Hand-over note, visit to a building-survey firm

They inspect single-storey roofs, gutters and garden walls, and want to stop using ladders. They need a radio-controlled wheeled rover with a long inspection arm that carries a camera. We would build it to order, about ten a year, usually one per customer. Changes between machines must stay cheap, and there is no money for tooling. Build cost should stay near €15,000.

What they need:
- With a gutter 2.4 m high and 0.8 m from the machine's centre, take the camera over it to 2.4 m from the centre.
- In open space, reach 3.8 m from the centre at 1.5 m height, with a tipping margin of at least two.
- Carry 1 kg at the tip. Their accessories have four M4 screws on a 30 mm square round the lens.
- Swing the arm through at least 300° with the wheels standing.
- Work in a 7 m/s wind and on ground sloping 4°.
- Drive at 0.9 m/s on lawns, and climb 8° banks.
- Pass straight through a 1.0 m garden gate. On their open trailer the stowed arm may not stick out past the wheels.
- Weigh at most 120 kg; two people must be able to push it up the ramp without power.
- Do four hours of mixed work per charge. Their chargers are 24 V.
- Stand rain to IP54.
- Have an emergency stop to ISO 13850. Without power the arm must not sink and the machine must not roll away. A move that touches a roof must stop.

Our own shop saws, drills, turns, mills, welds and assembles. Suppliers within a day's drive do casting, laser cutting, folding, tube bending, gear cutting, plastics printing and moulding, laminating, grinding, plating, painting and circuit boards.

The designer's answer:

**Two reaches, one arm**

The brief asks for a high reach over a gutter and a long, low one. A fixed upright mast serves the first. With the mast pivot 684 mm above the ground, a 1442 mm mast and a 122 mm shoulder, the boom starts 2248 mm up. Its links, 1260 + 74 + 1464 = 2798 mm, rise at 20°, pass 0.8 m out at about 2.5 m height and end 2.65 m out.

The same arm laid level from a fixed mast ends just under 3 m out, so 3.8 m would need a boom at least 0.8 m longer. I let the mast tilt instead, up to 80°. At 60° the shoulder stands 1.27 m out and 1.40 m up, and a level boom reaches 4.2 m.

**A base too wide for the gate**

At 3.8 m I estimate the arm and payload at 195 N m about the slew axis. A fixed base inside the 1.0 m gate puts the caster wheels about 0.38 m from the middle. With a mass budget of 87 kg that resists 87 × 9.81 × 0.38 = 324 N m, a margin of 1.7. That is too little.

So each wheel stands on a leg that swings about a 16 mm shoulder screw and is pinned 48 mm from it. With the legs out the wheels are 583 mm from the middle. With a caster turned inward the tipping line still passes 0.556 m out: 474 N m, or 2.4 times the load to the side. The rear axle is about 0.53 m behind the centre of mass, which gives about 2.3 toward the rear. The lock pin takes a peak wheel push of 364 N × 222 / 48 = 1.7 kN. The rear legs turn 180° and the front ones 100°. A switch at each leg disables the arm unless all four are out.

**Moving the joints without geared hinges**

A level, loaded boom puts about 98 N m on the shoulder, of which the payload is 29 N m. A geared hinge would need a large reducer and a brake at every joint. Bought 24 V linear actuators with self-locking screws cost less and hold without power.

One actuator turns a hinge about 80° before its lever gets too short. Shoulder and elbow are therefore knuckles with two pivots and two actuators each, which fold about 160°. At the shortest levers:
- Shoulder: 2000 N × 66 mm = 132 N m against 98.
- Elbow: 900 N × 50 mm = 45 N m against about 29.
- Mast upright: 3000 N × 61 mm = 183 N m against 98. Tilted 60°, its lever is 340 mm.

All five pivots are alike: bronze bushes in a pressed boss, turning on a stainless sleeve that an M10 bolt clamps.

**Turning the arm, and the wires through it**

A crossed-roller ring of 55 × 120 × 15 mm carries the turret. A 15 N m gearmotor with brake drives it through 17 and 96 teeth: 15 × 96 / 17 = 85 N m, about 80 after losses. At full reach I estimate 74 N m for an 8 m/s wind, a 5° slope and a start together, a little beyond the brief.

A slip ring for 27 cores, Ethernet among them, would be costly. The arm swings 340°, so the harness simply hangs under the deck, twists, and rises through a 28 mm bore in the gear. The missing 20° lie over the electrics box. The harness is in three plugged lengths.

**A mast that is twisted as well as bent**

With the mast upright, all slew torque twists it. The lower part is a 40 × 4 mm tube. Above it two 6 mm bars leave room for the shoulder actuator's rod. Bars alone twist easily, so a milled core behind the gap ties the tube to the mast head, and also carries the mast actuator's clevis. The links are 40 × 2 mm tube with milled lattices. Two 10 mm steel plates behind the turret, 9.8 kg at 0.20 m, balance only 20 N m.

**Driving on lawns**

Wide 13 × 6.50-6 turf tyres, 330 mm across, carry the machine; the rear pair drives and the front pair swivels. At 0.9 m/s a wheel turns at 52 rpm. A 250 W motor at about 2950 rpm with a 20:1 gearbox alone would drive 2.5 m/s at too little torque. A 15 to 38 tooth chain brings that to 1.0 m/s and 30 N m, and keeps the wheel load off the gearbox.

The axle runs in two 6004 bearings in a cartridge. A 400 N wheel load 86 mm outside the outer bearing bends the 20 mm seat to 34 400 / 785 = 44 MPa. Each motor has a spring brake with a hand release for the trailer ramp.

**Ten a year without tooling**

The cost aim rules out moulds, castings and large weldments. The chassis is 60 × 3 mm aluminium tube, sawn, drilled in jigs and riveted through 3 mm gussets. Welding would soften 6061-T6 beside each seam and pull the frame out of square. Flat pieces are laser-cut, so a changed outline costs only a new file.

Pins, axles and sleeves are turned, and the bearing seats on pins and axles ground. The electrics box is folded from 5052, which takes tight bends, and welded at its corners. Pod, guards, discs and clamps are printed in PA12 powder, which allows pockets and snap-in saddles without a mould.

**Power and stopping**

A 24 V, 30 Ah pack hangs below the box. The stop button opens a safety relay, which cuts the contactor, the wheel brakes' coils and the controller's enable, so the brakes close. Only the reset button closes it again. The arm board limits and reads each actuator's current, and stops a move that draws more than its pose should.

**Building and servicing it**

The frame is riveted flat, with the sensor looms already in its rails. Deck, slew drive and electrics follow, then the legs as finished units, the turret, the mast and the boom. Last come the tip and the harness. The slew motor and the battery come out downward with the arm standing. Chain tension is set from outside.

**Check against the brief**

- Over the gutter: met, 2.65 m.
- Low reach: met, 4.2 m.
- Tipping margin at 3.8 m: met by calculation, about 2.3 at worst on level ground, toward the rear, and about 2.2 on 4°. It falls to about 1.8 with everything stretched out beyond that.
- Payload: met for the arm, with 1.35 times the torque at the shoulder's worst lever. The tilt servo's 1.5 N m holds 1 kg only if its centre is within about 150 mm of the tilt axis, or 0.12 m in front of the pod; the firm must be asked where its accessories have theirs. The M4 pattern is in the pod.
- Swing: met, 340°.
- Wind and slope: 80 N m against 74; to be tested.
- Speed: met, 1.0 m/s with the boom folded; with it out the wheels are held to 0.3 m/s.
- 8° bank: met for torque, 99 kg × 9.81 × (sin 8° + 0.08 rolling) = 213 N against 2 × 30 / 0.165 = 364 N. Grip on wet grass is to be tested.
- Gate: met going straight, 850 mm over the leg tails and about 0.9 m over the encoder leads. Turning casters sweep 1062 mm. The rear wheels then stand only 278 mm apart, so this is for level ground. On a bank it could fall on someone, so with a leg in the computer stops the wheels when its tilt sensor reads 5° to the side, and then lets them only back out, so that nobody has to free the brakes there. With the arm folded to the front and 1 kg at its tip, I put the centre of mass 0.65 m up and 0.17 m inside the line through the wheels: it would fall at about 15°, and 5° leaves a factor of three. The stop is to be tested. On the trailer ramp, with 0.55 m to the rear axle, it would fall backward only at about 40°; but pushed by hand it has no such stop, so the ramp must lie within 5° of level from side to side; whether theirs does is still to be asked.
- Stowed arm: met, about 0.70 m ahead of the slew axis against 0.79 m to the front tyres with the legs in.
- Mass: the budget is 87 kg and a count of the pieces comes nearer 99; to be weighed, but inside 120. Pushing it up the ramp with the brakes released, against the drag of the gearboxes, is to be tested.
- Four hours: 24 × 30 = 720 Wh allows a mean of 180 W; to be tested. The customer's 24 V chargers must also suit lithium iron phosphate cells; to be checked.
- IP54, emergency stop and roof contact: to be tested.
- Holding without power: met for the arm's joints, by self-locking screws. Not shown for the slew or the wheels: on an 8° bank each brake must hold 99 kg × 9.81 × sin 8° × 0.165 / 2 = 11 N m at its wheel, and the torque of these brakes and of the slew's has yet to be specified. With a plain servo a heavy accessory would nod, so the tilt servo has a spring brake that holds 1.5 N m, against 1 kg × 9.81 × 0.15 m = 1.47 N m. That spares only 2%, without the pod's own weight, so the tilt isn't shown to hold: it needs a stronger brake, or a limit nearer than 150 mm. The brake adds 20 mm, which stand out of the pod's open side, and about 40 g.
- Cost: not costed; the parts and shop hours must be priced against the €15,000 before release. Stock tube with rivets, bought actuators and the hanging harness serve it.

The arm is soft sideways. I estimate that 10 N at the camera, 3 m out, twists the mast enough to move it 70 mm, and about 200 mm through the inner link when the outer link is raised. This stays open: the firm must say how much sway its pictures allow, and if that is less, the mast and inner link need wider sections, with the knuckles and turret widened to suit. Thicker walls don't fit in the inner link, as the shoulder actuator's 34 mm tube folds into its 36 mm inside. The operator must wait for the picture to settle after a move. Whether it stays steady enough in a gusty 7 m/s wind is to be tested.

design.py (build123d, millimetres) builds the pieces and their assembly, and ends with product, the parts list, where each made piece names the folder of its shop programs. Its other words: bodies: what moves as one, the first standing still; joins: how the copies of a body hold; joints: a tree, each at 0 in the pose drawn; stops: copies that meet at the end of a range; loops: pins that close a linkage; couples: gears, screws, belts and cables; rolls: how it runs on the floor; cables: drawn only; order: each copy with the way it comes from, and how far; show: about six seconds of the product at work; along: threaded on before the wire is fixed; carries: the load of its use; yearly: how many are made in a year; spec: the ratings, loads, sizes and flows of such a product; drives: what moves each axis; tools: tool points with their payload. Part 1 of 4:

FILE: design.py
"""Roof inspection rover: a riveted tube chassis on four swing legs, a geared turntable, a tilting mast and a two-link boom with double-hinged knuckles."""
import functools
import math
from collections import defaultdict, namedtuple
from contextlib import contextmanager

from build123d import *


X, Y, Z = Vector(1, 0, 0), Vector(0, 1, 0), Vector(0, 0, 1)
SIDES = (-1, 1)
LOW = (Align.CENTER, Align.CENTER, Align.MIN)
HIGH = (Align.CENTER, Align.CENTER, Align.MAX)
PITCH = {3: 0.5, 4: 0.7, 5: 0.8, 6: 1, 8: 1.25, 10: 1.5, 12: 1.75, 16: 1.5, 25: 1.5}
CLEAR = {3: 3.4, 4: 4.5, 5: 5.5, 6: 6.6, 8: 8.5, 10: 10.5}
ALUMINIUM, SHEET, STAINLESS, MILD_STEEL, BRASS, BRONZE = "aluminium 6061-T6", "aluminium 5052-H32", "stainless steel 303", "mild steel S235", "brass C360", "phosphor bronze"
EDGE = 0.5  # lead-in on turned ends and bores
RIVET_NUT_D, RIVET_NUT_HEAD, RIVET_NUT_L, RIVET_NUT_THREAD = 7, 7.8, 10.5, 6
CRUSH_D = 12

# A drilled hole: its mouth, its way, size and depth; thread: tapped depth; sink: countersink diameter; pointed: it ends in the drill's cone.
Hole = namedtuple("Hole", "at along d depth thread sink reamed pointed", defaults=(0, 0, False, False))
# A flat piece about z = 0: corners (x, y, radius), cut holes (x, y, d), cut slots (x, y, length, width, angle), drilled holes.
Plate = namedtuple("Plate", "t corners cuts slots holes", defaults=((), (), ()))
# A square tube along x.
Tube = namedtuple("Tube", "size wall start end holes")
# A turned piece from z = 0 up: steps and bores are (diameter, length).
Round = namedtuple("Round", "steps bores holes edge", defaults=((), (), EDGE))


def clear(at, along, screw, depth, sunk=False):
    return Hole(Vector(at), along, CLEAR[screw], depth, sink=round(2.24 * screw + 0.1, 1) * sunk)


def tapped(at, along, screw, depth, blind=False):
    return Hole(Vector(at), along, screw, depth + 4 * PITCH[screw] * blind, thread=depth)


def nutted(at, along):
    """The hole for a flush M5 rivet nut in a wall of 3."""
    return Hole(Vector(at), along, RIVET_NUT_D, WALL, sink=RIVET_NUT_HEAD)


def sleeved(x, y, size, wall):
    """An M8 bolt's way through a tube: its crush sleeve is bonded into the upper wall and stands on the lower one."""
    return Hole(Vector(x, y, size / 2), -Z, CRUSH_D + 0.1, wall), clear((x, y, -size / 2), Z, 8, wall)


def polar(radius, angle):
    return radius * math.cos(math.radians(angle)), radius * math.sin(math.radians(angle))


def grid(x, y):
    return [(i * x, j * y) for i in SIDES for j in SIDES]


# Keyed round connectors to IEC 61076-2: the coupling's thread, the socket's neck and hexagon, and the plug's diameter and length
Connector = namedtuple("Connector", "thread neck flats plug length")
M12, M23 = Connector(12, 16, 19, 15, 44), Connector(23, 25, 29, 27, 60)
M27, ARM_POLES = Connector(27, 25, 32, 31, 65), 28  # for the arm's harness
SOCKET_NECK, SOCKET_FLANGE, SOCKET_BARREL = 8, 4, 10
CLIP_OFFSET, CLIP_R, CLIP_T = 14, 7.5, 2  # P-clips: from screw to cable, outside of the loop, thickness of the foot

# ---------------------------------------------------------------- chassis
TYRE_D, TYRE_W, BEAD_D, RIM_W, HUB_L = 330, 156, 152, 114, 76
TREADS, TREAD_DEPTH = 40, 6
AXLE_Z = TYRE_D / 2
TUBE, WALL = 60, 3
HALF = TUBE / 2
LEG_Z, DISC_T, DISC_D = 422, 10, 84
FRAME_Z = LEG_Z + TUBE + DISC_T
FRAME_TOP = FRAME_Z + HALF
LEG_STACK = 2 * TUBE + DISC_T
SHOULDER_SCREW_L = LEG_STACK + 0.2
FRAME_W, BEAM_L = 560, 844
RAIL_X = FRAME_W / 2 - HALF
FRONT_Y, REAR_Y = -466, 714
PIVOT_X, PIVOT_D, LOCK_R, LOCK_D, LOCK_HOLE = 361, 16, 48, 10, 10.2
TRACK_R, LEG_TAIL = 222, 64  # from the leg's pivot to its wheel, and to its inner end
SWING_STOP_R, SWING_GROOVE, DISC_PEG = 33, (10.6, 6.6), (26, 12)  # a screw head runs in the disc's groove; pegs key the disc to the beam
PEG_PLAY, PEG_RIB_R = 0.4, 0.6  # crush ribs centre each peg in its hole
GROOVE_SHORT = 0.45  # degrees at each end, so that the head stops the leg with its lock hole in line
# The rear legs swing half a turn. The front ones stop early, with their kingpins 588 apart, where each caster still sweeps its 237 freely.
FRONT_SWING, REAR_SWING, INDEX_EAR_R = 100, 180, 13  # their pins then drop through an ear of the disc, behind the beam
LEG_SWITCH, LEG_SWITCH_AT, LEG_SWITCH_SCREW, LEG_SWITCH_BUSH = (32, 14, 5), (-62, 17), 11, 11  # under the beam, over a magnet in the tail of a leg that is out
MAGNET_D, MAGNET_H, MAGNET_AT = 6, 3, (-56, 17)
RIVET_HOLE, GUSSET_T = 6.5, 3
BEAM_RIVETS = [(13, 15), (65, 15), (36, 46)]  # from the gusset's square corner
LONG_RIVETS, SHORT_RIVETS = [(15, 80), (44, 112)], [(15, 79), (45, 79)]
GUSSET_W = 78
DECK_L, DECK_T = 430, 6
DECK_TUBE_Y, TIE_Y = DECK_L / 2 - HALF, 64
DECK_TOP = FRAME_TOP + TUBE + DECK_T
DECK_SCREWS = [-200, -120, -40, 40, 120, 200]
TIE_SCREW_X, TIE_BOLT = 55, (122, -48)
BRACKET_HOLE = 32
SENSOR_X, SENSOR_BOX, SENSOR_T, SENSOR_EYE = 181, 54, 14, 18
SENSOR_SCREWS = [(-19, -19), (19, 19)]
WIRE_HOLE, GROMMET_HOLE, RAIL_EXIT_Y, GROMMET_LIP = 14, 20, 470, 1.2  # each passes a lead with its M8 plug


def gusset(length, rivets):
    corners = [(0, 0, 3), (GUSSET_W, 0, 3), (GUSSET_W, TUBE, 3), (TUBE, length, 3), (0, length, 3)]
    return Plate(GUSSET_T, corners, [(u, v, RIVET_HOLE) for u, v in BEAM_RIVETS + rivets])


def upright(x, y, d, reamed=False):
    """A hole down through both walls of a chassis tube."""
    return Hole(Vector(x, y, HALF), -Z, d, TUBE, reamed=reamed)


GUSSET, REAR_GUSSET = gusset(135, LONG_RIVETS), gusset(94, SHORT_RIVETS)
BEAM_HOLES = [h for s in SIDES for h in (
    upright(s * PIVOT_X, 0, PIVOT_D, True), *(upright(s * PIVOT_X + k * LOCK_R, 0, LOCK_HOLE) for k in SIDES),
    *(Hole(Vector(s * PIVOT_X + k * DISC_PEG[0], 0, -HALF), Z, DISC_PEG[1], WALL) for k in SIDES),
    *(upright(s * (FRAME_W / 2 - u), v - HALF, RIVET_HOLE) for u, v in BEAM_RIVETS), Hole(Vector(s * RAIL_X, HALF, 0), -Y, GROMMET_HOLE, WALL),
    Hole(Vector(s * (PIVOT_X + LEG_SWITCH_AT[0]), s * LEG_SWITCH_AT[1], -HALF), Z, LEG_SWITCH_BUSH, WALL),
    *(tapped((s * (PIVOT_X + LEG_SWITCH_AT[0]) + k * LEG_SWITCH_SCREW, s * LEG_SWITCH_AT[1], -HALF), Z, 3, WALL) for k in SIDES))]
SENSOR_HOLES = [h for s in SIDES for h in (
    Hole(Vector(s * SENSOR_X, -HALF, 0), Y, WIRE_HOLE, WALL), *(tapped((s * SENSOR_X + x, -HALF, z), Y, 3, WALL) for x, z in SENSOR_SCREWS))]
FRONT_BEAM = Tube(TUBE, WALL, -BEAM_L / 2, BEAM_L / 2, BEAM_HOLES + SENSOR_HOLES)
REAR_BEAM = Tube(TUBE, WALL, -BEAM_L / 2, BEAM_L / 2, BEAM_HOLES)

BOX_L, BOX_W, BOX_H, BOX_WALL, BOX_BEND_R = 434, 296, 185, 1.5, 2
BOX_Y, BEARER_Y = 564, (470, 634)
RAIL = Tube(TUBE, WALL, FRONT_Y + HALF, REAR_Y - HALF, [
    *(upright(FRONT_Y - HALF + v, u - HALF, RIVET_HOLE) for u, v in LONG_RIVETS),
    *(upright(REAR_Y + HALF - v, u - HALF, RIVET_HOLE) for u, v in SHORT_RIVETS),
    *(upright(s * (y + HALF + BRACKET_HOLE), 0, RIVET_HOLE) for s in SIDES for y in (TIE_Y, DECK_TUBE_Y)),
    *(nutted((y, 0, s * HALF), -s * Z) for s in SIDES for y in BEARER_Y),  # one rail lies upside down; the lower holes drain it
    Hole(Vector(RAIL_EXIT_Y, HALF, 0), -Y, GROMMET_HOLE, WALL)])
BRACKET_RIVETS = [Hole(Vector(s * RAIL_X, -HALF, BRACKET_HOLE - HALF), Y, RIVET_HOLE, WALL) for s in SIDES]
BRACKET_HOLES = [Hole(Vector(0, BRACKET_HOLE, 0), Z, RIVET_HOLE, WALL), Hole(Vector(0, 0, BRACKET_HOLE), Y, RIVET_HOLE, WALL)]
DECK_TUBE = Tube(TUBE, WALL, -FRAME_W / 2, FRAME_W / 2, BRACKET_RIVETS + [nutted((x, 0, HALF), -Z) for x in DECK_SCREWS])

# ---------------------------------------------------------------- turntable
MODULE, GEAR_TEETH, PINION_TEETH, BACKLASH = 2, 96, 17, 0.15
PINION_X = MODULE * (GEAR_TEETH + PINION_TEETH) / 2
RING_BORE, RING_SPLIT, RING_D, RING_H = 55, 84, 120, 15  # crossed-roller ring RU85
RING_SEAT_D, RING_SEAT = RING_D + 0.04, 1  # a recess in the deck centres it
SLEW_BORE = 28  # the harness rises through gear, foot and spacer
RING_INNER = [polar(65 / 2, 22.5 + 45 * k) for k in range(8)]
RING_OUTER = [polar(105 / 2, 22.5 + 45 * k) for k in range(8)]
FOOT_SCREWS = [(x, y) for x, y in RING_INNER if abs(x) > abs(y)]
GEAR_SCREWS = [(x, y) for x, y in RING_INNER if abs(x) < abs(y)]
GEAR_T, GEAR_HUB = 14, 15  # the hub reaches down through the ring
GEAR_SHOULDER = 2
GEAR_Z = DECK_TOP - RING_SEAT + RING_H + GEAR_SHOULDER
GEAR_TOP = GEAR_Z + GEAR_T
DOWEL_D, DOWEL_L, FOOT_DOWEL_X = 6, 16, 21
STOP_R, STOP_COLLAR_T = 78, 4  # two screw heads on collars end the slew, 173 degrees each way
RING_MAGNET_D, ENCODER_D, ENCODER_H, BRIDGE_HOLE = 38, 60, 4.5, 32  # the magnet is magnetised across its diameter
SLEW_SHAFT, SLEW_KEY, SLEW_PILOT = 14, (5, 22), 25
SLEW_KEYSEAT, SLEW_KEYWAY = 3.8, 1.3  # depths in shaft and pinion to DIN 6885-2, which spares the pinion's rim
SLEW_MOTOR_SCREWS, SLEW_MOTOR_L, SLEW_KEY_Z = grid(17, 17), 190, 29
SLEW_PLATE_T, SLEW_PLATE_SCREWS = 6, grid(38, 24)  # the motor comes down on this plate while the arm stands
SLEW_PLATE_DOWELS = [(s * 38, 0) for s in SIDES]  # with the ring's recess and the motor's pilot they fix the gears' centres
BRIDGE_SCREW_X, ENCODER_SCREW_X = 52, 23.5
PINION_HUB, PINION_HUB_L, PINION_T, SET_SCREW_Z = 28, 13, 15, 6.5
PINION_Z = GEAR_Z - PINION_HUB_L

DECK_TIE = Tube(TUBE, WALL, -FRAME_W / 2, FRAME_W / 2, [
    *BRACKET_RIVETS, *(nutted((s * TIE_SCREW_X, 0, HALF), -Z) for s in SIDES), nutted((TIE_BOLT[0], TIE_BOLT[1] + TIE_Y, HALF), -Z),
    *(clear((x, y + TIE_Y, HALF), -Z, 6, WALL) for x, y in RING_OUTER if y < -abs(x))])
DECK_SUNK = [(x, s * DECK_TUBE_Y) for x in DECK_SCREWS for s in SIDES] + grid(TIE_SCREW_X, TIE_Y)
DECK = Plate(DECK_T, [(s * FRAME_W / 2, t * DECK_L / 2, 3) for s, t in ((-1, -1), (1, -1), (1, 1), (-1, 1))],
             [(0, 0, RING_SPLIT + 2), (PINION_X, 0, SLEW_PILOT), (*TIE_BOLT, CLEAR[5]), (-STOP_R, 0, CLEAR[6])], holes=[
    *(clear((x, y, DECK_T / 2), -Z, 5, DECK_T, True) for x, y in DECK_SUNK),
    *(tapped((x, y, DECK_T / 2 - RING_SEAT), -Z, 5, DECK_T - RING_SEAT) for x, y in RING_OUTER), *(tapped((PINION_X + x, y, DECK_T / 2), -Z, 5, DECK_T) for x, y in SLEW_PLATE_SCREWS),
    *(tapped((s * BRIDGE_SCREW_X, 0, DECK_T / 2), -Z, 4, DECK_T) for s in SIDES)])
DECK_DOWELS = [Hole(Vector(PINION_X + x, y, DECK_T / 2), -Z, DOWEL_D, DECK_T, reamed=True) for x, y in SLEW_PLATE_DOWELS]
SLEW_MOTOR_PLATE = Plate(SLEW_PLATE_T, [(-46, -32, 5), (46, -32, 5), (46, 32, 5), (-46, 32, 5)], [(x, y, CLEAR[5]) for x, y in SLEW_PLATE_SCREWS], holes=[
    *(clear((x, y, SLEW_PLATE_T / 2), -Z, 5, SLEW_PLATE_T, True) for x, y in SLEW_MOTOR_SCREWS), Hole(Vector(0, 0, SLEW_PLATE_T / 2), -Z, SLEW_PILOT, SLEW_PLATE_T, reamed=True),
    *(Hole(Vector(x, y, SLEW_PLATE_T / 2), -Z, DOWEL_D + 0.05, SLEW_PLATE_T, reamed=True) for x, y in SLEW_PLATE_DOWELS)])
STOP_COLLAR = Round([(12, STOP_COLLAR_T)], [(CLEAR[6], STOP_COLLAR_T)], edge=0.3)
BRIDGE_T = 4  # its screws then end 1 short of the ring
ENCODER_BRIDGE = Plate(BRIDGE_T, [(s * x, s * y, r) for s in SIDES for x, y, r in ((60, -10, 6), (60, 10, 6), (20, 26, 12), (-20, 26, 12))],
                       [(0, 0, BRIDGE_HOLE), *((s * BRIDGE_SCREW_X, 0, CLEAR[4]) for s in SIDES)],
                       holes=[tapped((s * ENCODER_SCREW_X, 0, BRIDGE_T / 2), -Z, 3, BRIDGE_T) for s in SIDES])
GEAR_H = GEAR_HUB + GEAR_T
SLEW_GEAR = Round([(44, 7), (RING_BORE - 0.04, GEAR_HUB - 7 - GEAR_SHOULDER), (RING_SPLIT - 6, GEAR_SHOULDER), (MODULE * (GEAR_TEETH + 2), GEAR_T)],
                  [(RING_MAGNET_D + 0.1, MAGNET_H), (SLEW_BORE, GEAR_H - MAGNET_H)], [
    *(clear((x, y, GEAR_H), -Z, 5, GEAR_T + GEAR_SHOULDER, (x, y) in GEAR_SCREWS) for x, y in RING_INNER),
    *(Hole(Vector(s * FOOT_DOWEL_X, 0, GEAR_H), -Z, DOWEL_D, DOWEL_L / 2 + 1, reamed=True, pointed=True) for s in SIDES),
    Hole(Vector(0, -STOP_R, GEAR_HUB), Z, 6, 11.5, thread=9.5)], edge=0.3)
PINION = Round([(PINION_HUB, PINION_HUB_L), (MODULE * (PINION_TEETH + 2), PINION_T)], [(SLEW_SHAFT, PINION_HUB_L + PINION_T)],
               [tapped((0, PINION_HUB / 2, SET_SCREW_Z), -Y, 5, PINION_HUB / 2 - 4)], 0.3)
PINION_KEYWAY = SLEW_SHAFT / 2 + SLEW_KEYWAY

# ---------------------------------------------------------------- casters
KINGPIN_Y, TRAIL = -29, 59
BLOCK_W, BLOCK_FRONT, BLOCK_BACK, BLOCK_H, BLOCK_LIP, COVER_T = 68, -33, 59, 22, 2, 3
BLOCK_Z = LEG_Z - HALF - COVER_T - BLOCK_H
BLOCK_SCREWS = [(x, y - KINGPIN_Y) for x, y in grid(26, 15)]
BLOCK_COUNTERBORE = (11, 6.5)
BEARING_BORE, BEARING_D, BEARING_W, SWIVEL_W, RACE, BALL_D = 20, 42, 12, 16, 26, 6.35  # 6004 in the wheels, 3004 in the swivels
SEAT, HOUSING_SEAT, SLIP, KINGPIN_PRESS = BEARING_BORE + 0.01, BEARING_D - 0.01, BEARING_BORE - 0.04, 22
SEAT_CLEAR = 37  # a shoulder of this bore touches the outer ring alone
FORK_GAP, FORK_FRONT, FORK_BACK, FORK_T, FORK_SIDE_T = 212, -65, 95, 10, 8
FORK_TOP_Z = BLOCK_Z - 2
FORK_SCREWS = [-45, 15, 75]
BLOCK_CORNERS = [(-BLOCK_W / 2, BLOCK_FRONT, 4), (BLOCK_W / 2, BLOCK_FRONT, 4), (BLOCK_W / 2, BLOCK_BACK, 4), (-BLOCK_W / 2, BLOCK_BACK, 4)]
BLOCK_HOLES = [Hole(Vector(s * 15, BLOCK_FRONT, BLOCK_H / 2), Y, 10, 6, pointed=True) for s in SIDES]
LEG_HOLES = [upright(0, 0, PIVOT_D, True), upright(-LOCK_R, 0, LOCK_HOLE), clear((SWING_STOP_R, 0, HALF), -Z, 6, WALL), Hole(Vector(*MAGNET_AT, HALF), -Z, MAGNET_D + 0.1, WALL)]
NUT_PLATE_SCREWS = [(s * 26, 0) for s in SIDES]  # they keep the nut plate in the leg while the block is off
CASTER_LEG = Tube(TUBE, WALL, -LEG_TAIL, TRACK_R + 39, [
    *LEG_HOLES, *(clear((TRACK_R + x, y + KINGPIN_Y, -HALF), Z, 6, WALL) for x, y in BLOCK_SCREWS), *(clear((TRACK_R + x, y, -HALF), Z, 3, WALL, True) for x, y in NUT_PLATE_SCREWS)])
SWIVEL_COVER = Plate(COVER_T, BLOCK_CORNERS, [(x, y, CLEAR[6]) for x, y in BLOCK_SCREWS])
NUT_PLATE = Plate(6, [(-35, -24, 3), (35, -24, 3), (35, 24, 3), (-35, 24, 3)], [(0, 0, 28)], holes=[
    *(tapped((x, y + KINGPIN_Y, 3), -Z, 6, 6) for x, y in BLOCK_SCREWS), *(tapped((x, y, 3), -Z, 3, 6) for x, y in NUT_PLATE_SCREWS)])
FORK_TOP = Plate(FORK_T, [(-FORK_GAP / 2, FORK_FRONT, 0), (FORK_GAP / 2, FORK_FRONT, 0), (FORK_GAP / 2, FORK_BACK, 0), (-FORK_GAP / 2, FORK_BACK, 0)],
                 [(x, y, 12) for x, y in BLOCK_SCREWS], holes=[
    Hole(Vector(0, 0, FORK_T / 2), -Z, KINGPIN_PRESS, FORK_T, reamed=True), *(tapped((s * FORK_GAP / 2, y, 0), -s * X, 5, 14, True) for s in SIDES for y in FORK_SCREWS)])
FORK_DROP = FORK_TOP_Z - AXLE_Z
FORK_SIDE = Plate(FORK_SIDE_T, [(FORK_FRONT, 0, 0), (FORK_FRONT, -24, 6), (TRAIL - 18, -FORK_DROP - 22, 16), (TRAIL + 20, -FORK_DROP - 22, 16), (FORK_BACK, -24, 6), (FORK_BACK, 0, 0)],
                  [(TRAIL, -FORK_DROP, CLEAR[10])], holes=[clear((y, -FORK_T / 2, FORK_SIDE_T / 2), -Z, 5, FORK_SIDE_T) for y in FORK_SCREWS])
KINGPIN_HEAD, KINGPIN_L = 4, FORK_T + 2 + BLOCK_LIP + SWIVEL_W - 0.3
KINGPIN = Round([(34, KINGPIN_HEAD), (KINGPIN_PRESS + 0.06, FORK_T - 1), (SEAT, KINGPIN_L - FORK_T + 1)], holes=[tapped((0, 0, KINGPIN_HEAD + KINGPIN_L), -Z, 5, 15, True)])
KINGPIN_COLLAR = Round([(RACE, 2 + BLOCK_LIP)], [(BEARING_BORE + 0.2, 2 + BLOCK_LIP)])
RETAINER_T, CLAMP_RING_T = 3.5, BLOCK_H - BLOCK_LIP - SWIVEL_W
RETAINER = Round([(RACE, RETAINER_T)], holes=[Hole(Vector(0, 0, RETAINER_T), -Z, CLEAR[5], RETAINER_T, sink=11.3)])
CLAMP_RING = Round([(BEARING_D - 0.1, CLAMP_RING_T)], [(SEAT_CLEAR, CLAMP_RING_T)])
HUB_GAP, CASTER_AXLE_L = HUB_L - 2 * BEARING_W, FORK_GAP - 0.4
CASTER_SPACER_L = (FORK_GAP - HUB_L) / 2
CASTER_AXLE = Round([(SLIP, CASTER_SPACER_L - 0.2), (SEAT, BEARING_W), (25, HUB_GAP), (SEAT, BEARING_W), (SLIP, CASTER_SPACER_L - 0.2)],
                    holes=[tapped((0, 0, 0), Z, 10, 20, True), tapped((0, 0, CASTER_AXLE_L), -Z, 10, 20, True)])
CASTER_SPACER = Round([(RACE, CASTER_SPACER_L)], [(BEARING_BORE + 0.2, CASTER_SPACER_L)])

# ---------------------------------------------------------------- wheel drives; x runs outward from the leg's pivot
POST_X, POST_FOOT = 96, 103
POST_IN, POST_OUT = POST_X - HALF, POST_X + HALF
CARTRIDGE_D, FLANGE_D, FLANGE_T, CARTRIDGE_BOLT = 50, 90, 16, 35
CARTRIDGE_L = TUBE + FLANGE_T
CHAIN_PITCH, ROLLER_D, BIG_TEETH, SMALL_TEETH, CHAIN_LINKS, CHAIN_CENTRES = 9.525, 6.35, 38, 15, 48, 96  # ISO 606 06B-1
CHAIN_X, SPROCKET_T, CHAIN_PIN = 47, 5.2, (3.3, 13.5)
MOTOR_PLATE_T, CHAIN_ROOM, GEARMOTOR_PLATE_T = 6, 26, 6
GEARMOTOR_X = POST_IN - MOTOR_PLATE_T - CHAIN_ROOM - GEARMOTOR_PLATE_T
GEARMOTOR_SCREWS, GEARMOTOR_SHAFT, GEARMOTOR_SHAFT_L, GEARMOTOR_PILOT = grid(30, 30), 14, 29, 30
TENSION_TRAVEL, LINK_WINDOW = 4, (0, -58, 26, 11, 0)  # the connecting link and its clip go in through a window in each plate
DRIVE_CORNERS = [(-73, -70, 10), (35, -70, 10), (147, -54, 10), (147, 54, 10), (35, 70, 10), (-73, 70, 10)]  # x up from the axle
DRIVE_SPACERS = [(-63, -60), (137, -44), (137, 44), (-63, 60)]
GUARD_WALL, GUARD_H, GUARD_SCREWS, PILOT_D = 2.5, CHAIN_ROOM - 0.5, [(-45, 64.5), (30, 64.5)], 2.3
MOTOR_KEY, MOTOR_KEY_Z = (5, 16), 18
GEARBOX, GEARBOX_L, MOTOR_D, MOTOR_END = 80, 56, 66, 165
GEARMOTOR_SOCKET = (0, -GEARBOX / 2 - 28, -GEARBOX_L / 2)  # on the end of the terminal box
SMALL_HUB, SPROCKET_SET_Z = 30, -6.5
SPROCKET_IN = 38  # the large sprocket's hub reaches from here to the bearing
AXLE_IN, AXLE_OUT = SPROCKET_IN + 0.5, TRACK_R + HUB_L / 2 - 0.5
AXLE_KEYS = [(52, 22), (TRACK_R, 50)]  # middle and length of DIN 6885 keys 6 x 6
KEY_W, KEY_DEPTH = 6, 3.5
DRIVE_LEG = Tube(TUBE, WALL, -LEG_TAIL, POST_OUT, LEG_HOLES + [Hole(Vector(POST_OUT - u, -HALF, HALF - v), Y, RIVET_HOLE, TUBE) for u, v in BEAM_RIVETS])
POST = Tube(TUBE, WALL, POST_FOOT - AXLE_Z, LEG_Z - HALF - AXLE_Z, [  # x up from the axle, z outward
    *(h for s in SIDES for h in sleeved(s * CARTRIDGE_BOLT, 0, TUBE, WALL)),
    *(Hole(Vector(LEG_Z + HALF - v - AXLE_Z, -HALF, HALF - u), Y, RIVET_HOLE, TUBE) for u, v in LONG_RIVETS)])
CARTRIDGE = Round([(CARTRIDGE_D - 0.05, TUBE), (FLANGE_D, FLANGE_T)], [(HOUSING_SEAT, BEARING_W), (SEAT_CLEAR, CARTRIDGE_L - 2 * BEARING_W), (HOUSING_SEAT, BEARING_W)],
                  [tapped((s * CARTRIDGE_BOLT, 0, CARTRIDGE_L), -Z, 8, FLANGE_T) for s in SIDES])
DRIVE_AXLE = Round([(SLIP, POST_IN - AXLE_IN), (SEAT, BEARING_W), (25, CARTRIDGE_L - 2 * BEARING_W), (SEAT, BEARING_W), (SLIP, AXLE_OUT - POST_OUT - FLANGE_T)],
                   holes=[tapped((0, 0, 0), Z, 8, 18, True), tapped((0, 0, AXLE_OUT - AXLE_IN), -Z, 8, 18, True)])
WHEEL_SPACER_L = TRACK_R - HUB_L / 2 - POST_OUT - FLANGE_T
WHEEL_SPACER = Round([(RACE, WHEEL_SPACER_L)], [(BEARING_BORE + 0.2, WHEEL_SPACER_L)])
END_WASHER_T = 4
END_WASHER = Round([(30, END_WASHER_T)], [(CLEAR[8], END_WASHER_T)])
MOTOR_PLATE = Plate(MOTOR_PLATE_T, DRIVE_CORNERS, [(0, 0, CARTRIDGE_D - 4), *((s * CARTRIDGE_BOLT, 0, CLEAR[8]) for s in SIDES)], [LINK_WINDOW],
                    holes=[tapped((x, y, MOTOR_PLATE_T / 2), -Z, 5, MOTOR_PLATE_T) for x, y in DRIVE_SPACERS])
# The plate slides with its gearmotor to set the chain's tension, under four screws whose heads lie in the open
GEARMOTOR_PLATE = Plate(GEARMOTOR_PLATE_T, DRIVE_CORNERS, [(0, 0, 36), (CHAIN_CENTRES, 0, GEARMOTOR_PILOT + 0.3)],
                        [LINK_WINDOW, *((x, y, CLEAR[5] + TENSION_TRAVEL, CLEAR[5], 0) for x, y in DRIVE_SPACERS)], [
    *(clear((CHAIN_CENTRES + x, y, GEARMOTOR_PLATE_T / 2), -Z, 6, GEARMOTOR_PLATE_T, True) for x, y in GEARMOTOR_SCREWS),
    *(clear((x, s * y, GEARMOTOR_PLATE_T / 2), -Z, 3, GEARMOTOR_PLATE_T) for x, y in GUARD_SCREWS for s in SIDES)])
CHAIN_SPACER = Round([(10, CHAIN_ROOM)], [(CLEAR[5], CHAIN_ROOM)])


def crush_sleeve(tube, wall):
    length = tube - wall - 0.1  # just under flush, so that the bolt clamps the tube too
    return Round([(CRUSH_D, length)], [(CLEAR[8], length)])


POST_SLEEVE = crush_sleeve(TUBE, WALL)

# ---------------------------------------------------------------- battery and enclosure
SHEET_T, BEND_R = 3, 4
BEARER_W, BEARER_LIP, BEARER_DROP, BEARER_STEP = 430, 14, 104, 58
BEARER_BACK, CRADLE_PLAY = 25, 0.2  # from the screws to the outside of the hanging leg; the cradle's play on each leg
BOX_BOLT_X = 150
CRADLE_W, CRADLE_TOP, CRADLE_FLOOR = 374, FRAME_TOP - BEARER_STEP, 372
CRADLE_Y, CRADLE_GAP = sum(BEARER_Y) / 2, BEARER_Y[1] - BEARER_Y[0] + 2 * (BEARER_BACK + CRADLE_PLAY)
CRADLE_SCREWS = [(s * x, CRADLE_TOP - down) for s in SIDES for x, down in ((150, 14), (174, 34))]
BEARER_NUTS = [nutted((x, -BEARER_BACK, z - FRAME_TOP), Y) for x, z in CRADLE_SCREWS]
BATTERY, BATTERY_SCREWS, CRADLE_WINDOW = (330, 180, 125), grid(130, 55), (220, 130, 20)
BOX_Z, PILLAR_H, TRAY_T = FRAME_TOP + SHEET_T, 25, 3
TRAY_TOP = BOX_WALL + PILLAR_H + TRAY_T
BOX_BOLTS = [(s * BOX_BOLT_X, y - BOX_Y) for s in SIDES for y in BEARER_Y]  # into the tray's pillars; all screws through the walls are set with sealant
GLAND_X, GLAND_Y, LID_VENT = 196, (-60, -30, 0, 34), (-129, 120)
GLANDS, FLOOR_SOCKETS = [(-1, 1), (-1, 2)], {(-1, 0): M12, (1, 0): M12, (1, 1): M12, (1, 2): M12, (-1, 3): M23, (1, 3): M23}  # side, and place in the row
# The lid turns on two screws near its front. Three more draw its rear flange down on a ledge, and the rim then stands 1.5 deep in the gasket
GASKET, GASKET_SQUEEZE, SEALED_NUT_HEAD, SEALED_NUT_L = (8, 5), 1.5, 1, 14
LID_L, LID_W = BOX_L + 2 * (SEALED_NUT_HEAD + BOX_WALL), BOX_W + 2 * (SEALED_NUT_HEAD + BOX_WALL)
LID_TOP, LID_SKIRT, SEAM = BOX_H + GASKET[1] - GASKET_SQUEEZE + BOX_WALL, 22, 0.2
LID_HINGE = (-128, LID_TOP - 14)
LEDGE, LEDGE_T, LEDGE_L, LEDGE_Z = 20, 3, 300, LID_TOP - LID_SKIRT - BOX_WALL
LID_SCREWS, LEDGE_SCREWS = [(x, BOX_W / 2 + 13) for x in (-130, 0, 130)], [(x, LEDGE_Z - 12) for x in (-110, -40, 40, 110)]
STOP_AT, RESET_AT, SWITCH_AT, CHARGE_AT, ARM_AT = (110, 118), (172, 118), (40, 118), (-55, 118), (-190, 112)  # on the rear wall
ANTENNA_AT, ANTENNA_D, ANTENNA_H = (-120, 100), 48, 22  # the radio's, outside the metal box on its rear wall
PANEL_D, PANEL_DEPTH, ELBOW_PLUG = 22, 40, (34, 55)
FRONT_CLIP = (44, 80)  # on the front wall
GUIDE_AT, GUIDE_ANGLE, GUIDE_LEGS, GUIDE_CABLE = (-66, -44), -35, (80, 112), (-12, 8)  # the harness's guide on the lid
GUIDE_SCREWS = [(0, 0), (GUIDE_LEGS[0], 0), (0, GUIDE_LEGS[1])]
BOARD_L, BOARD_W, BOARD_T, BOARD_AT, STANDOFF_H = 170, 100, 1.6, (-55, 68), 10
BOARD_SCREWS = grid(BOARD_L / 2 - 5, BOARD_W / 2 - 5) + [(0, s * (BOARD_W / 2 - 5)) for s in SIDES]
SOCKETS = {"supply": (73, 24), "arm": (-36, 39), "slew": (34, 39), "encoder": (-64, -42), "left side": (-46, -42), "right side": (-25, -42), "usb": (38, -27)}
Unit = namedtuple("Unit", "at size")  # on the tray, with a screwed ear at each end
WHEEL_CONTROLLER, COMPUTER = Unit((88, 68), (76, 90, 28)), Unit((-80, -50), (96, 66, 32))
CONTACTOR, FUSE_HOLDER = Unit((96, -44), (50, 50, 62)), Unit((18, -100), (64, 30, 26))
BRANCH_FUSES, NEGATIVE_BUS = Unit((-80, -110), (70, 30, 30)), Unit((106, -112), (60, 24, 24))
SAFETY_RELAY, SHUNT = Unit((20, -40), (45, 75, 80)), Unit((100, 2), (70, 30, 30))
ARM_FUSE, CHARGE_FUSE = Unit((-40, 2), (36, 20, 24)), Unit((-115, 2), (36, 20, 24))
UNITS = {"Wheel controller": WHEEL_CONTROLLER, "Computer": COMPUTER, "Contactor": CONTACTOR, "Fuse holder": FUSE_HOLDER, "Branch fuses": BRANCH_FUSES, "Negative bus": NEGATIVE_BUS,
         "Safety relay": SAFETY_RELAY, "Shunt regulator": SHUNT, "Arm fuse": ARM_FUSE, "Charge fuse": CHARGE_FUSE}
EAR, EAR_T, NECK_PLAY = 12, 3, 0.3


def gland(side, k, z=0):
    return side * GLAND_X, GLAND_Y[k], z


BOX_HOLES = [
    *(clear((x, y, 0), Z, 6, BOX_WALL) for x, y in BOX_BOLTS), *(Hole(Vector(gland(*at)), Z, FLOOR_SOCKETS.get(at, M12).neck + NECK_PLAY, BOX_WALL) for at in [*GLANDS, *FLOOR_SOCKETS]),
    *(Hole(Vector(x, BOX_W / 2, z), -Y, PANEL_D + NECK_PLAY, BOX_WALL) for x, z in (STOP_AT, RESET_AT, SWITCH_AT, CHARGE_AT)),
    Hole(Vector(ARM_AT[0], BOX_W / 2, ARM_AT[1]), -Y, M27.neck + NECK_PLAY, BOX_WALL), Hole(Vector(ANTENNA_AT[0], BOX_W / 2, ANTENNA_AT[1]), -Y, M12.neck + NECK_PLAY, BOX_WALL),
    *(clear((x, BOX_W / 2, z), -Y, 4, BOX_WALL) for x, z in LEDGE_SCREWS)]
BOX_NUTS = [*(Hole(Vector(s * BOX_L / 2, *LID_HINGE), -s * X, RIVET_NUT_D, BOX_WALL) for s in SIDES), Hole(Vector(FRONT_CLIP[0], -BOX_W / 2, FRONT_CLIP[1]), Y, RIVET_NUT_D, BOX_WALL)]
# The lid lies about its own top face, z = 0.
LID_HOLES = [Hole(Vector(*LID_VENT, 0), -Z, M12.neck + NECK_PLAY, BOX_WALL), *(clear(Vector(GUIDE_AT) + Vector(at).rotate(Axis.Z, GUIDE_ANGLE), -Z, 3, BOX_WALL) for at in GUIDE_SCREWS),
             *(clear((s * LID_L / 2, LID_HINGE[0], LID_HINGE[1] - LID_TOP), -s * X, 5, BOX_WALL) for s in SIDES)]
LEDGE_HOLES = [*(tapped((x, y - BOX_W / 2, 0), Z, 4, LEDGE_T) for x, y in LID_SCREWS), *(tapped((x, 0, LEDGE_Z - z), Y, 4, LEDGE_T) for x, z in LEDGE_SCREWS)]


def ears(unit):
    return [(unit.at[0] + s * (unit.size[0] + EAR) / 2, unit.at[1]) for s in SIDES]


TRAY = Plate(TRAY_T, [(-172, -130, 8), (172, -130, 8), (172, 130, 8), (-172, 130, 8)], [(x, y, CLEAR[6]) for x, y in BOX_BOLTS], holes=[
    *(tapped((x, y, TRAY_T / 2), -Z, 4, TRAY_T) for unit in UNITS.values() for x, y in ears(unit)),
    *(Hole(Vector(BOARD_AT[0] + x, BOARD_AT[1] + y, TRAY_T / 2), -Z, 4.2, TRAY_T) for x, y in BOARD_SCREWS)])

# ---------------------------------------------------------------- arm: each link's x runs along it, and z along its pivots
SLEW = 24
MAST_LEAN, SHOULDER_ANGLE, INNER_ANGLE, ELBOW_ANGLE, OUTER_ANGLE, POD_ANGLE = 5, 134, 173.5, 172.5, 170.5, 225
MAST_L, SHOULDER_L, INNER_L, ELBOW_L, OUTER_L = 1442, 122, 1260, 74, 1464
BOOM, BOOM_WALL, MAST_WALL, OVERHANG = 40, 2, 4, 18
GAP, CHEEK_T, KNUCKLE_T, BALANCE_T, BAR_T = 45, 6, 5, 10, 6
BOSS_D, BUSH_D, SLEEVE_D, BUSH_FLANGE, BUSH_L = 22, 18, 14, 2.2, 14
FORK_PLAY, TUBE_PLAY = 0.2, 0.4  # what slides in between two plates, or between a tube's raw walls, is so much shorter; its bolt draws them on
EYE_W, EYE_BORE, EYE_PLAY, COLLAR_D, COLLAR_RING_BORE = 20, 12, 0.4, 16, 11
MAST_FOOT, TOWER_PIN = (-25, 66), (28, 404)  # from the middle of the gear's top
FOOT_L, FOOT_W, FOOT_H, FOOT_FLOOR, FOOT_COUNTERBORE = 80, 80, 32, 9, (10, 5.5)
FOOT_BOLTS, FOOT_BOLT_Z = (-33, -19, 19, 33), 21  # their ends stand out of the nuts on the near side
FOOT_SPACER_H = 26
TOWER_X, TOWER_FROM, TOWER_TO = 29, 88, 366
BALANCE_BOLTS, TOWER_BOLTS = (223, 273, 323), (103, 163)
BAR_FROM, BAR_TO, MAST_TUBE_END, HEAD_FROM = 705, 1377, 965, 1300
SLEEVE_BOLT, CORE_BOLTS, HEAD_SCREW = (728, -9.5), (938, 1197, 1362), 1318  # the first stands off the middle to pass the harness with its plug
LOWER_ROD_PIN, UPPER_ROD_PIN, ELBOW_FOOT = (993, 6), (450, 4), 345
# A solid core behind the bars' gap carries the slew's torque from the tube to the head, with a tongue in each. The mast's actuator pulls on its clevis, outside the tube
MAST_ROD_PIN, CLEVIS_R, CLEVIS_PIN_L = (1010, -37), 12, (BOOM + EYE_W + EYE_PLAY) / 2 + 0.05
CORE_FROM, CORE_TO, CORE_BACK, CORE_WAIST, CORE_END_PLAY = 915, 1375, -24, -9, 0.3
TONGUE = BOOM - 2 * MAST_WALL - FORK_PLAY
CORE_CLIPS, CORE_CLIP_Z, BAR_CLIP, BAR_CLIP_ANGLE = (1190, 1265), -7, (1042, -6), 55
SHOULDER_PIN, ELBOW_PIN = (35, 138), (24, -119)
SHOULDER_SPACERS, ELBOW_SPACERS = [(s * 13, y) for s in SIDES for y in (28, 117)], [(-12, -87), (12, -87), (0, -12)]
LATTICE_PITCH, LATTICE_BASE, LATTICE_H, LATTICE_R = 21, 31, 27, 2.5
WINDOW_R, WIRE_SLOT, SLOT_R = 3, 20, 9  # the slots pass the harness's plugs; their slit grommets go on afterwards
# A raised outer link twists the inner one, whose windows therefore taper and have no corners
INNER_TEARDROPS, TEARDROP_TIP = {-1: (880, 930, 1172), 1: (478, 290, 190)}, 24
EXIT_X, EXIT_L = 55, 52  # where the harness leaves a link for its loop round a knuckle
INNER_EXITS, MAST_EXIT = {-1: (EXIT_X, 383, 497), 1: (873, 1025, INNER_L - EXIT_X)}, 800  # it also hops out where a pin or an actuator fills the tube
FOOT_SLOT = (-OVERHANG - 2 * SLOT_R, 72)  # open to the mast's lower end
TRUNK_D, HARNESS_D, LEAD_D, TIE_X = 12, 10, 6, 1384  # the harness up to the shoulder, and beyond it; an actuator's lead
GRIP_TRUNK, GRIP_LEAD, GRIP_SQUEEZE = -3.5, 8, 1  # where they pass the rubber grip in the foot's spacer, and its oversize all round
INNER_CLAMPS, OUTER_CLAMP = {-1: (108, 2), 1: (INNER_L - 159, 0)}, (112, -6)  # they hold the ends of the loops
TIP_GAP, TIP_FLANGE, PLUG_L, TIP_ARM_T, TIP_WIRE_X = 33, 7, 42, 8, -92
PLUG_SCREWS = [(x, s * 9) for x in (-43, -61) for s in SIDES]
POD_BACK, POD_FRONT, POD_H, POD_FAR, POD_NEAR, POD_WALL = -18, 33, 40, -18, 24, 3
SERVO, SERVO_L, SERVO_SCREWS = 30, 60, [(-11, -11), (11, 11)]  # its brake takes the last 20 of the length, outside the pod
HORN_D, HORN_PILOT, HORN_SCREWS = 18, 1.5, [polar(6, 45 + 90 * k) for k in range(4)]
CAMERA, CAMERA_X, CAMERA_Z, CAMERA_SCREWS, POD_SLOT = 22, 19, 3, [(25, -8), (25, 8)], 5
TOOL_INSERTS, INSERT_D, INSERT_L = [(y, CAMERA_Z + z) for y, z in grid(15, 15)], 5, 8  # the tool face: four M4 on a 30 square round the lens
SERVO_Z = POD_FAR + POD_WALL
SERVO_THREADS = [*(tapped((x, y, SERVO_Z), Z, 3, 9) for x, y in SERVO_SCREWS), tapped((0, 0, SERVO_Z + SERVO_L), -Z, 4, 10)]
HORN_THREADS = [tapped((x, y, -BOOM / 2 - HORN_PILOT), Z, 3, 7) for x, y in HORN_SCREWS]
CAMERA_THREADS = [tapped((x, y, CAMERA_Z - CAMERA / 2), Z, 3, 7) for x, y in CAMERA_SCREWS]


def across(x, y, d, width=BOOM, reamed=False):
    """A hole along a pivot's axis, through both walls."""
    return Hole(Vector(x, y, width / 2), -Z, d, width, reamed=reamed)


def exits(*middles):
    return [(x - EXIT_L / 2, x + EXIT_L / 2, WIRE_SLOT, SLOT_R) for x in middles]


def teardrop(back, waist, tip):
    """The corners of a window for an actuator: as wide as the tube's inside from back to waist, narrower at its tip, and round at both ends."""
    wide, narrow = BOOM_INSIDE / 2, TEARDROP_TIP / 2
    half = [(back, wide, wide - 0.5), (waist, wide, 0), (tip, narrow, narrow - 0.5)]
    return half + [(x, -y, radius) for x, y, radius in half[::-1]]


# Openings in the +y (1) and -y (-1) walls. lattice: runs (from, to) of triangles; windows: (from, to, width, radius); teardrops: corners.
Openings = namedtuple("Openings", "lattice windows teardrops", defaults=((),))
MAST_TUBE = Tube(BOOM, MAST_WALL, -OVERHANG, MAST_TUBE_END, [across(0, 0, BOSS_D, reamed=True), *sleeved(*SLEEVE_BOLT, BOOM, MAST_WALL), across(CORE_BOLTS[0], 0, CLEAR[8])])
MAST_OPENINGS = {1: Openings([(100, 740), (850, 930)], exits(MAST_EXIT)), -1: Openings([], [(*FOOT_SLOT, WIRE_SLOT, SLOT_R)])}  # the rear wall is whole above the foot's slot
INNER_LINK = Tube(BOOM, BOOM_WALL, -OVERHANG, INNER_L + OVERHANG, [
    across(0, 0, BOSS_D, reamed=True), across(INNER_L, 0, BOSS_D, reamed=True), across(*UPPER_ROD_PIN, CLEAR[8]), across(INNER_L - ELBOW_FOOT, 0, CLEAR[8]),
    *(clear((*at, s * BOOM / 2), -s * Z, 3, BOOM_WALL) for s, at in INNER_CLAMPS.items())])
BOOM_INSIDE = BOOM - 2 * BOOM_WALL
INNER_OPENINGS = {-1: Openings([(100, 345), (540, 865), (1195, 1240)], exits(*INNER_EXITS[-1]), [teardrop(*INNER_TEARDROPS[-1])]),
                  1: Openings([(40, 150), (500, 825), (1070, 1160)], exits(*INNER_EXITS[1]), [teardrop(*INNER_TEARDROPS[1])])}
OUTER_LINK = Tube(BOOM, BOOM_WALL, -OVERHANG, OUTER_L - TIP_GAP, [
    across(0, 0, BOSS_D, reamed=True), across(ELBOW_FOOT, 0, CLEAR[8]), Hole(Vector(OUTER_L + TIP_WIRE_X, 0, -BOOM / 2), Z, GROMMET_HOLE, BOOM_WALL),
    *(clear((OUTER_L + x, y, BOOM / 2), -Z, 3, BOOM_WALL) for x, y in PLUG_SCREWS), clear((*OUTER_CLAMP, -BOOM / 2), Z, 3, BOOM_WALL)])
OUTER_OPENINGS = {-1: Openings([(20, 70), (410, 1410)], [(88, 392, BOOM_INSIDE, WINDOW_R)]),
                  1: Openings([(100, 1380)], exits(EXIT_X))}
MAST_HEAD = Tube(BOOM, MAST_WALL, HEAD_FROM, MAST_L + OVERHANG, [across(MAST_L, 0, BOSS_D, reamed=True), across(CORE_BOLTS[2], 0, CLEAR[8]), across(HEAD_SCREW, 0, CLEAR[6])])
HEAD_OPENINGS = {1: Openings([(1335, 1410)], [])}
MAST_BAR = Plate(BAR_T, [(BAR_FROM, -BOOM / 2, 1), (BAR_TO, -BOOM / 2, 1), (BAR_TO, 3, 2), (BAR_TO - 44, BOOM / 2, 6), (BAR_FROM, BOOM / 2, 1)],  # the top corner clears the folded knuckle
                 [(x, y, CLEAR[8]) for x, y in (SLEEVE_BOLT, LOWER_ROD_PIN, *((x, 0) for x in CORE_BOLTS))],
                 holes=[clear((HEAD_SCREW, 0, BAR_T / 2), -Z, 6, BAR_T, True), tapped((*BAR_CLIP, BAR_T / 2), -Z, 5, BAR_T)])
CORE_CORNERS = [
    (CORE_FROM, -TONGUE / 2, 3), (MAST_TUBE_END + 12, -TONGUE / 2, 10), (MAST_ROD_PIN[0] - CLEVIS_R, MAST_ROD_PIN[1] - CLEVIS_R, 10), (MAST_ROD_PIN[0] + CLEVIS_R, MAST_ROD_PIN[1] - CLEVIS_R, 10),
    (MAST_ROD_PIN[0] + 30, CORE_BACK, 10), (HEAD_FROM - 20, CORE_BACK, 6), (HEAD_FROM - 5, -TONGUE / 2, 10), (CORE_TO, -TONGUE / 2, 3), (CORE_TO, TONGUE / 2, 3), (HEAD_FROM - 2, TONGUE / 2, 4),
    (HEAD_FROM - 22, -3, 10), (CORE_BOLTS[1] + 20, -3, 10), (CORE_BOLTS[1] + 7, 10, 6), (CORE_BOLTS[1] - 7, 10, 6), (CORE_BOLTS[1] - 20, -3, 10), (LOWER_ROD_PIN[0] + 100, -3, 20),
    (LOWER_ROD_PIN[0] + 55, CORE_WAIST, 20), (LOWER_ROD_PIN[0] - 14, CORE_WAIST, 12), (MAST_TUBE_END + 3, TONGUE / 2, 3), (CORE_FROM, TONGUE / 2, 3)]

CLEVIS_LUG = (BOOM - EYE_W - EYE_PLAY) / 2
CORE_HOLES = [across(CORE_BOLTS[0], 0, CLEAR[8], TONGUE), across(CORE_BOLTS[1], 0, CLEAR[8]), across(CORE_BOLTS[2], 0, CLEAR[8], TONGUE), across(HEAD_SCREW, 0, CLEAR[6], TONGUE),
              Hole(Vector(*MAST_ROD_PIN, -BOOM / 2), Z, EYE_BORE, CLEVIS_LUG, reamed=True), tapped((*MAST_ROD_PIN, BOOM / 2), -Z, 10, CLEVIS_LUG),
              *(tapped((x, CORE_BACK, CORE_CLIP_Z), Y, 5, 8, True) for x in CORE_CLIPS)]
TOWER_POST = Tube(GAP, WALL, TOWER_FROM, TOWER_TO, [h for z in BALANCE_BOLTS + TOWER_BOLTS for h in sleeved(z, 0, GAP, WALL)])
CHEEK = Plate(CHEEK_T, [(-48, FOOT_FLOOR, 2), (53, FOOT_FLOOR, 2), (53, 130, 20), (50, 418, 12), (10, 418, 12), (-48, 70, 10)], [
    (*MAST_FOOT, CLEAR[10]), (*TOWER_PIN, CLEAR[8]), *((TOWER_X, z, CLEAR[8]) for z in BALANCE_BOLTS + TOWER_BOLTS), *((x, FOOT_BOLT_Z, CLEAR[6]) for x in FOOT_BOLTS)])
BALANCE_PLATE = Plate(BALANCE_T, [(13, 203, 3), (366, 197, 3), (366, 417, 3), (13, 338, 3)], [*((TOWER_X, z, CLEAR[8]) for z in BALANCE_BOLTS), (343, 226, 10), (343, 319, 10)])
Knuckle = namedtuple("Knuckle", "span pin spacers pivot_r pin_r")
SHOULDER, ELBOW = Knuckle(SHOULDER_L, SHOULDER_PIN, SHOULDER_SPACERS, 16, 13), Knuckle(ELBOW_L, ELBOW_PIN, ELBOW_SPACERS, 17, 12)
KNUCKLE_SPACER = Round([(10, GAP)], holes=[tapped((0, 0, 0), Z, 5, 12, True), tapped((0, 0, GAP), -Z, 5, 12, True)])
PIVOT_SLEEVE = Round([(SLEEVE_D - 0.05, GAP - FORK_PLAY)], [(CLEAR[10] - 0.3, GAP - FORK_PLAY)], edge=0.4)
PIVOT_BOSS = Round([(BOSS_D + 0.06, BOOM)], [(BUSH_D, BOOM)], edge=0.3)  # pressed through both walls, it bears the bushes over their whole length
PIVOT_BUSH = Round([(BUSH_D + 0.06, BUSH_L), (28, BUSH_FLANGE)], [(SLEEVE_D, BUSH_L + BUSH_FLANGE)])  # sized again after pressing, and greased; the flanges shut the tube in
TOWER_SLEEVE, MAST_SLEEVE = crush_sleeve(GAP, WALL), crush_sleeve(BOOM, MAST_WALL)


def eye_collar(gap, play):
    """Passes through an actuator's eye, where a ring pressed up to its step keeps it. The bolt clamps it and leaves the eye free."""
    end = (gap - play - EYE_W - EYE_PLAY) / 2
    return Round([(COLLAR_D, end), (EYE_BORE - 0.05, EYE_W + EYE_PLAY), (COLLAR_RING_BORE + 0.06, end)], [(CLEAR[8] - 0.3, gap - play)], edge=0.4)


KNUCKLE_COLLAR, MAST_COLLAR, LINK_COLLAR = eye_collar(GAP, FORK_PLAY), eye_collar(BOOM, FORK_PLAY), eye_collar(BOOM_INSIDE, TUBE_PLAY)
COLLAR_RING = Round([(COLLAR_D, 7)], [(COLLAR_RING_BORE, 7)], edge=0.2)
FOOT_BOLT_HOLES = [clear((x, -FOOT_W / 2, FOOT_BOLT_Z), Y, 6, FOOT_W) for x in FOOT_BOLTS]
FOOT_SPACER_HOLES = [Hole(Vector(0, 0, FOOT_SPACER_H), -Z, SLEW_BORE, FOOT_SPACER_H, sink=SLEW_BORE + 1), *(clear((x, -GAP / 2, FOOT_BOLT_Z - FOOT_FLOOR), Y, 6, GAP) for x in FOOT_BOLTS)]

# Linear actuators: eye to eye when closed, stroke, where the gear housing and the outer tube end, diameters of tube and rod.
# Their end switches stop each joint within a few degrees of its range, short of any metal and of the dead centre; the potentiometers are zeroed on them.
Actuator = namedtuple("Actuator", "closed stroke housing tube_end tube rod")
MAST_ACTUATOR, SHOULDER_ACTUATOR, ELBOW_ACTUATOR = Actuator(672, 380, 84, 590, 32, 16), Actuator(321, 175, 84, 285, 34, 18), Actuator(232, 150, 34, 218, 24, 14)
EYE_R, ROD_NUT, TUBE_CAP, TUBE_GROOVES, MOTOR_CAP = 10, 10, 8, 8, 10
WORM_MOTOR, WORM_MOTOR_D, WORM_MOTOR_END = (54, 8), 46, 104
SIDE_MOTOR_Y, SIDE_MOTOR_D, SIDE_MOTOR_END = 30, 26, 104

# Every screw in a tapped hole or rivet nut is set with medium thread locker, which is no join of its own here
# Pivot bolts are tightened to 14 N m and eye bolts to 9 N m, which their sleeves and collars bear.
SCREWS = {
    "Deck screw": ("ISO10642", 5, 16), "Tie bolt": ("ISO4017", 5, 16), "Ring screw": ("ISO4762", 5, 16), "Gear screw": ("ISO10642", 5, 25), "Foot screw": ("ISO4762", 5, 30),
    "Small screw": ("ISO7380", 4, 8), "Board screw": ("ISO7380", 3, 8), "Sensor screw": ("ISO7380", 3, 16), "Bearer screw": ("ISO7380", 5, 16), "Plate screw": ("ISO7380", 5, 12),
    "Block screw": ("ISO4762", 6, 30), "Fork screw": ("ISO4017", 5, 20), "Caster bolt": ("ISO4017", 10, 25), "Cartridge bolt": ("ISO7380", 8, 80), "Axle bolt": ("ISO4017", 8, 20),
    "Motor screw": ("ISO10642", 6, 16), "Spacer screw": ("ISO4762", 5, 40), "Enclosure bolt": ("ISO4017", 6, 16), "Foot bolt": ("ISO4762", 6, 100), "Balance bolt": ("ISO4762", 8, 90),
    "Tower bolt": ("ISO7380", 8, 70), "Pivot bolt": ("ISO7380", 10, 75), "Eye bolt": ("ISO7380", 8, 65), "Link bolt": ("ISO7380", 8, 50), "Head screw": ("ISO10642", 6, 60),
    "Pod screw": ("ISO10642", 3, 10), "Stop screw": ("ISO4762", 6, 12), "Retainer screw": ("ISO10642", 5, 16), "Battery screw": ("ISO7380", 6, 12), "Tray screw": ("ISO7380", 6, 12),
    "Gear stop screw": ("ISO4762", 6, 12), "Deck stop screw": ("ISO4762", 6, 20), "Clip screw": ("ISO7380", 5, 8), "Horn screw": ("ISO7380", 3, 12), "Camera screw": ("ISO10642", 3, 16)}
TAPPING_D, TAPPING_L = 2.9, 13
NUT_SIZES = {6: (10, 5.2, 7), 8: (13, 6.8, 9.2), 10: (16, 8.4, 11.4), 12: (18, 10.8, 14.4)}  # ISO 7040: across flats, hexagon, overall
WASHERS = {5: (5.3, 10, 1), 10: (10.5, 20, 2), 12: (13, 24, 2.5)}  # ISO 7089
LOCK_WASHERS = {8: (8.7, 13.5, 2.5), 10: (10.7, 16.6, 2.5)}  # a wedge-locking pair as one ring
HEX_KEYS = {3: 2, 4: 2.5, 5: 3, 6: 4, 8: 5, 10: 6}


# ================================================================ features
def drill(holes):
    """Cuts the holes into the piece that is being built."""
    cutters = []
    for h in holes:
        mouth = Plane(h.at, z_dir=h.along)
        cutters.append(Solid.make_cylinder(h.d / 2, h.thread or h.depth, mouth))
        if h.thread and h.depth > h.thread:
            cutters.append(Solid.make_cylinder((h.d - PITCH[h.d]) / 2, h.depth, mouth))
        if h.pointed:
            cutters.append(Solid.make_cone(h.d / 2, 0, 0.3 * h.d, mouth.offset(h.depth)))
        if h.sink:
            cutters.append(Solid.make_cone(h.sink / 2, h.d / 2, (h.sink - h.d) / 2, mouth))
    if cutters:
        add(cutters, mode=Mode.SUBTRACT)


def outline(corners):
    with BuildSketch() as sketch:
        Polygon(*[c[:2] for c in corners], align=None)
        for x, y, radius in corners:
            if radius:
                fillet(sketch.vertices().sort_by_distance((x, y, 0))[0], radius)
    return sketch.sketch


def belt_line(a, ra, b, rb):
    """The two tangent points of the straight run that passes from circle a to circle b, anticlockwise round both."""
    run = Vector(b) - Vector(a)
    normal = run.normalized().rotate(Axis.Z, -math.degrees(math.acos((ra - rb) / run.length)))
    return Vector(a) + normal * ra, Vector(b) + normal * rb


def wrapped(circles):
    """The outline of a band drawn round (centre, radius) circles, listed anticlockwise."""
    runs = [belt_line(*a, *b) for a, b in zip(circles, circles[1:] + circles[:1])]
    with BuildSketch() as sketch:
        with BuildLine():
            for (start, end), (following, _) in zip(runs, runs[1:] + runs[:1]):
                Line(start, end)
                TangentArc(end, following, tangent=end - start)
        make_face()
    return sketch.sketch


def plate(p):
    shape = outline(p.corners)
    with BuildPart() as part:
        with BuildSketch():
            add(shape)
            for x, y, d in p.cuts:
                with Locations((x, y)):
                    Circle(d / 2, mode=Mode.SUBTRACT)
            for x, y, length, width, angle in p.slots:
                with Locations((x, y)):
                    SlotOverall(length, width, rotation=angle, mode=Mode.SUBTRACT)
        extrude(amount=p.t / 2, both=True)
        drill(p.holes)
    return part.part


def triangles(runs):
    """Where the lattice's triangles lie along a link, and which way each points."""
    return [(k * LATTICE_PITCH, (-1) ** k) for start, end in runs for k in range(math.ceil(start / LATTICE_PITCH), end // LATTICE_PITCH + 1)]


def triangle(way):
    return [(-way * LATTICE_BASE / 2, -way * LATTICE_H / 2, LATTICE_R), (way * LATTICE_BASE / 2, -way * LATTICE_H / 2, LATTICE_R), (0, way * (LATTICE_H / 2 + LATTICE_R), LATTICE_R)]


def tube(t, openings=None):
    cutouts = {way: outline(triangle(way)) for way in SIDES}
    teardrops = {side: [outline(corners) for corners in wall.teardrops] for side, wall in (openings or {}).items()}
    with BuildPart() as part:
        with BuildSketch(Plane.YZ.offset(t.start)):
            Rectangle(t.size, t.size)
            Rectangle(t.size - 2 * t.wall, t.size - 2 * t.wall, mode=Mode.SUBTRACT)
        extrude(amount=t.end - t.start)
        drill(t.holes)
        for side, wall in (openings or {}).items():
            with BuildSketch(Plane((0, side * t.size / 2, 0), x_dir=X, z_dir=side * Y)):
                for way in SIDES if wall.lattice else ():
                    with Locations(*[(x, 0) for x, points in triangles(wall.lattice) if points == way]):
                        add(cutouts[way])
                for start, end, width, radius in wall.windows:
                    with Locations(((start + end) / 2, 0)):
                        RectangleRounded(end - start, width, radius)
                for shape in teardrops[side]:
                    add(shape)
            extrude(amount=-t.wall, mode=Mode.SUBTRACT)
    return part.part


def contour(steps, edge, inside=False):
    """The (radius, z) line of stepped diameters from z = 0 up, with its standing corners chamfered."""
    out, points, z = -1 if inside else 1, [], 0
    for k, (d, length) in enumerate(steps):
        ends = [min(edge, length / 3, 1e3 if not 0 <= n < len(steps) else max(out * (d - steps[n][0]) / 4, 0)) for n in (k - 1, k + 1)]
        low, high = [c if c > 0.1 else 0 for c in ends]
        points += [(d / 2 - out * low, z)] * bool(low) + [(d / 2, z + low), (d / 2, z + length - high)] + [(d / 2 - out * high, z + length)] * bool(high)
        z += length
    return points


def turned(r):
    outside = contour(r.steps, r.edge)
    inside = contour(r.bores, r.edge, True) if r.bores else [(0, 0), (0, outside[-1][1])]
    with BuildPart() as part:
        with BuildSketch(Plane.XZ):
            Polygon(*outside, *inside[::-1], align=None)
        revolve(axis=Axis.Z)
        drill(r.holes)
    return part.part
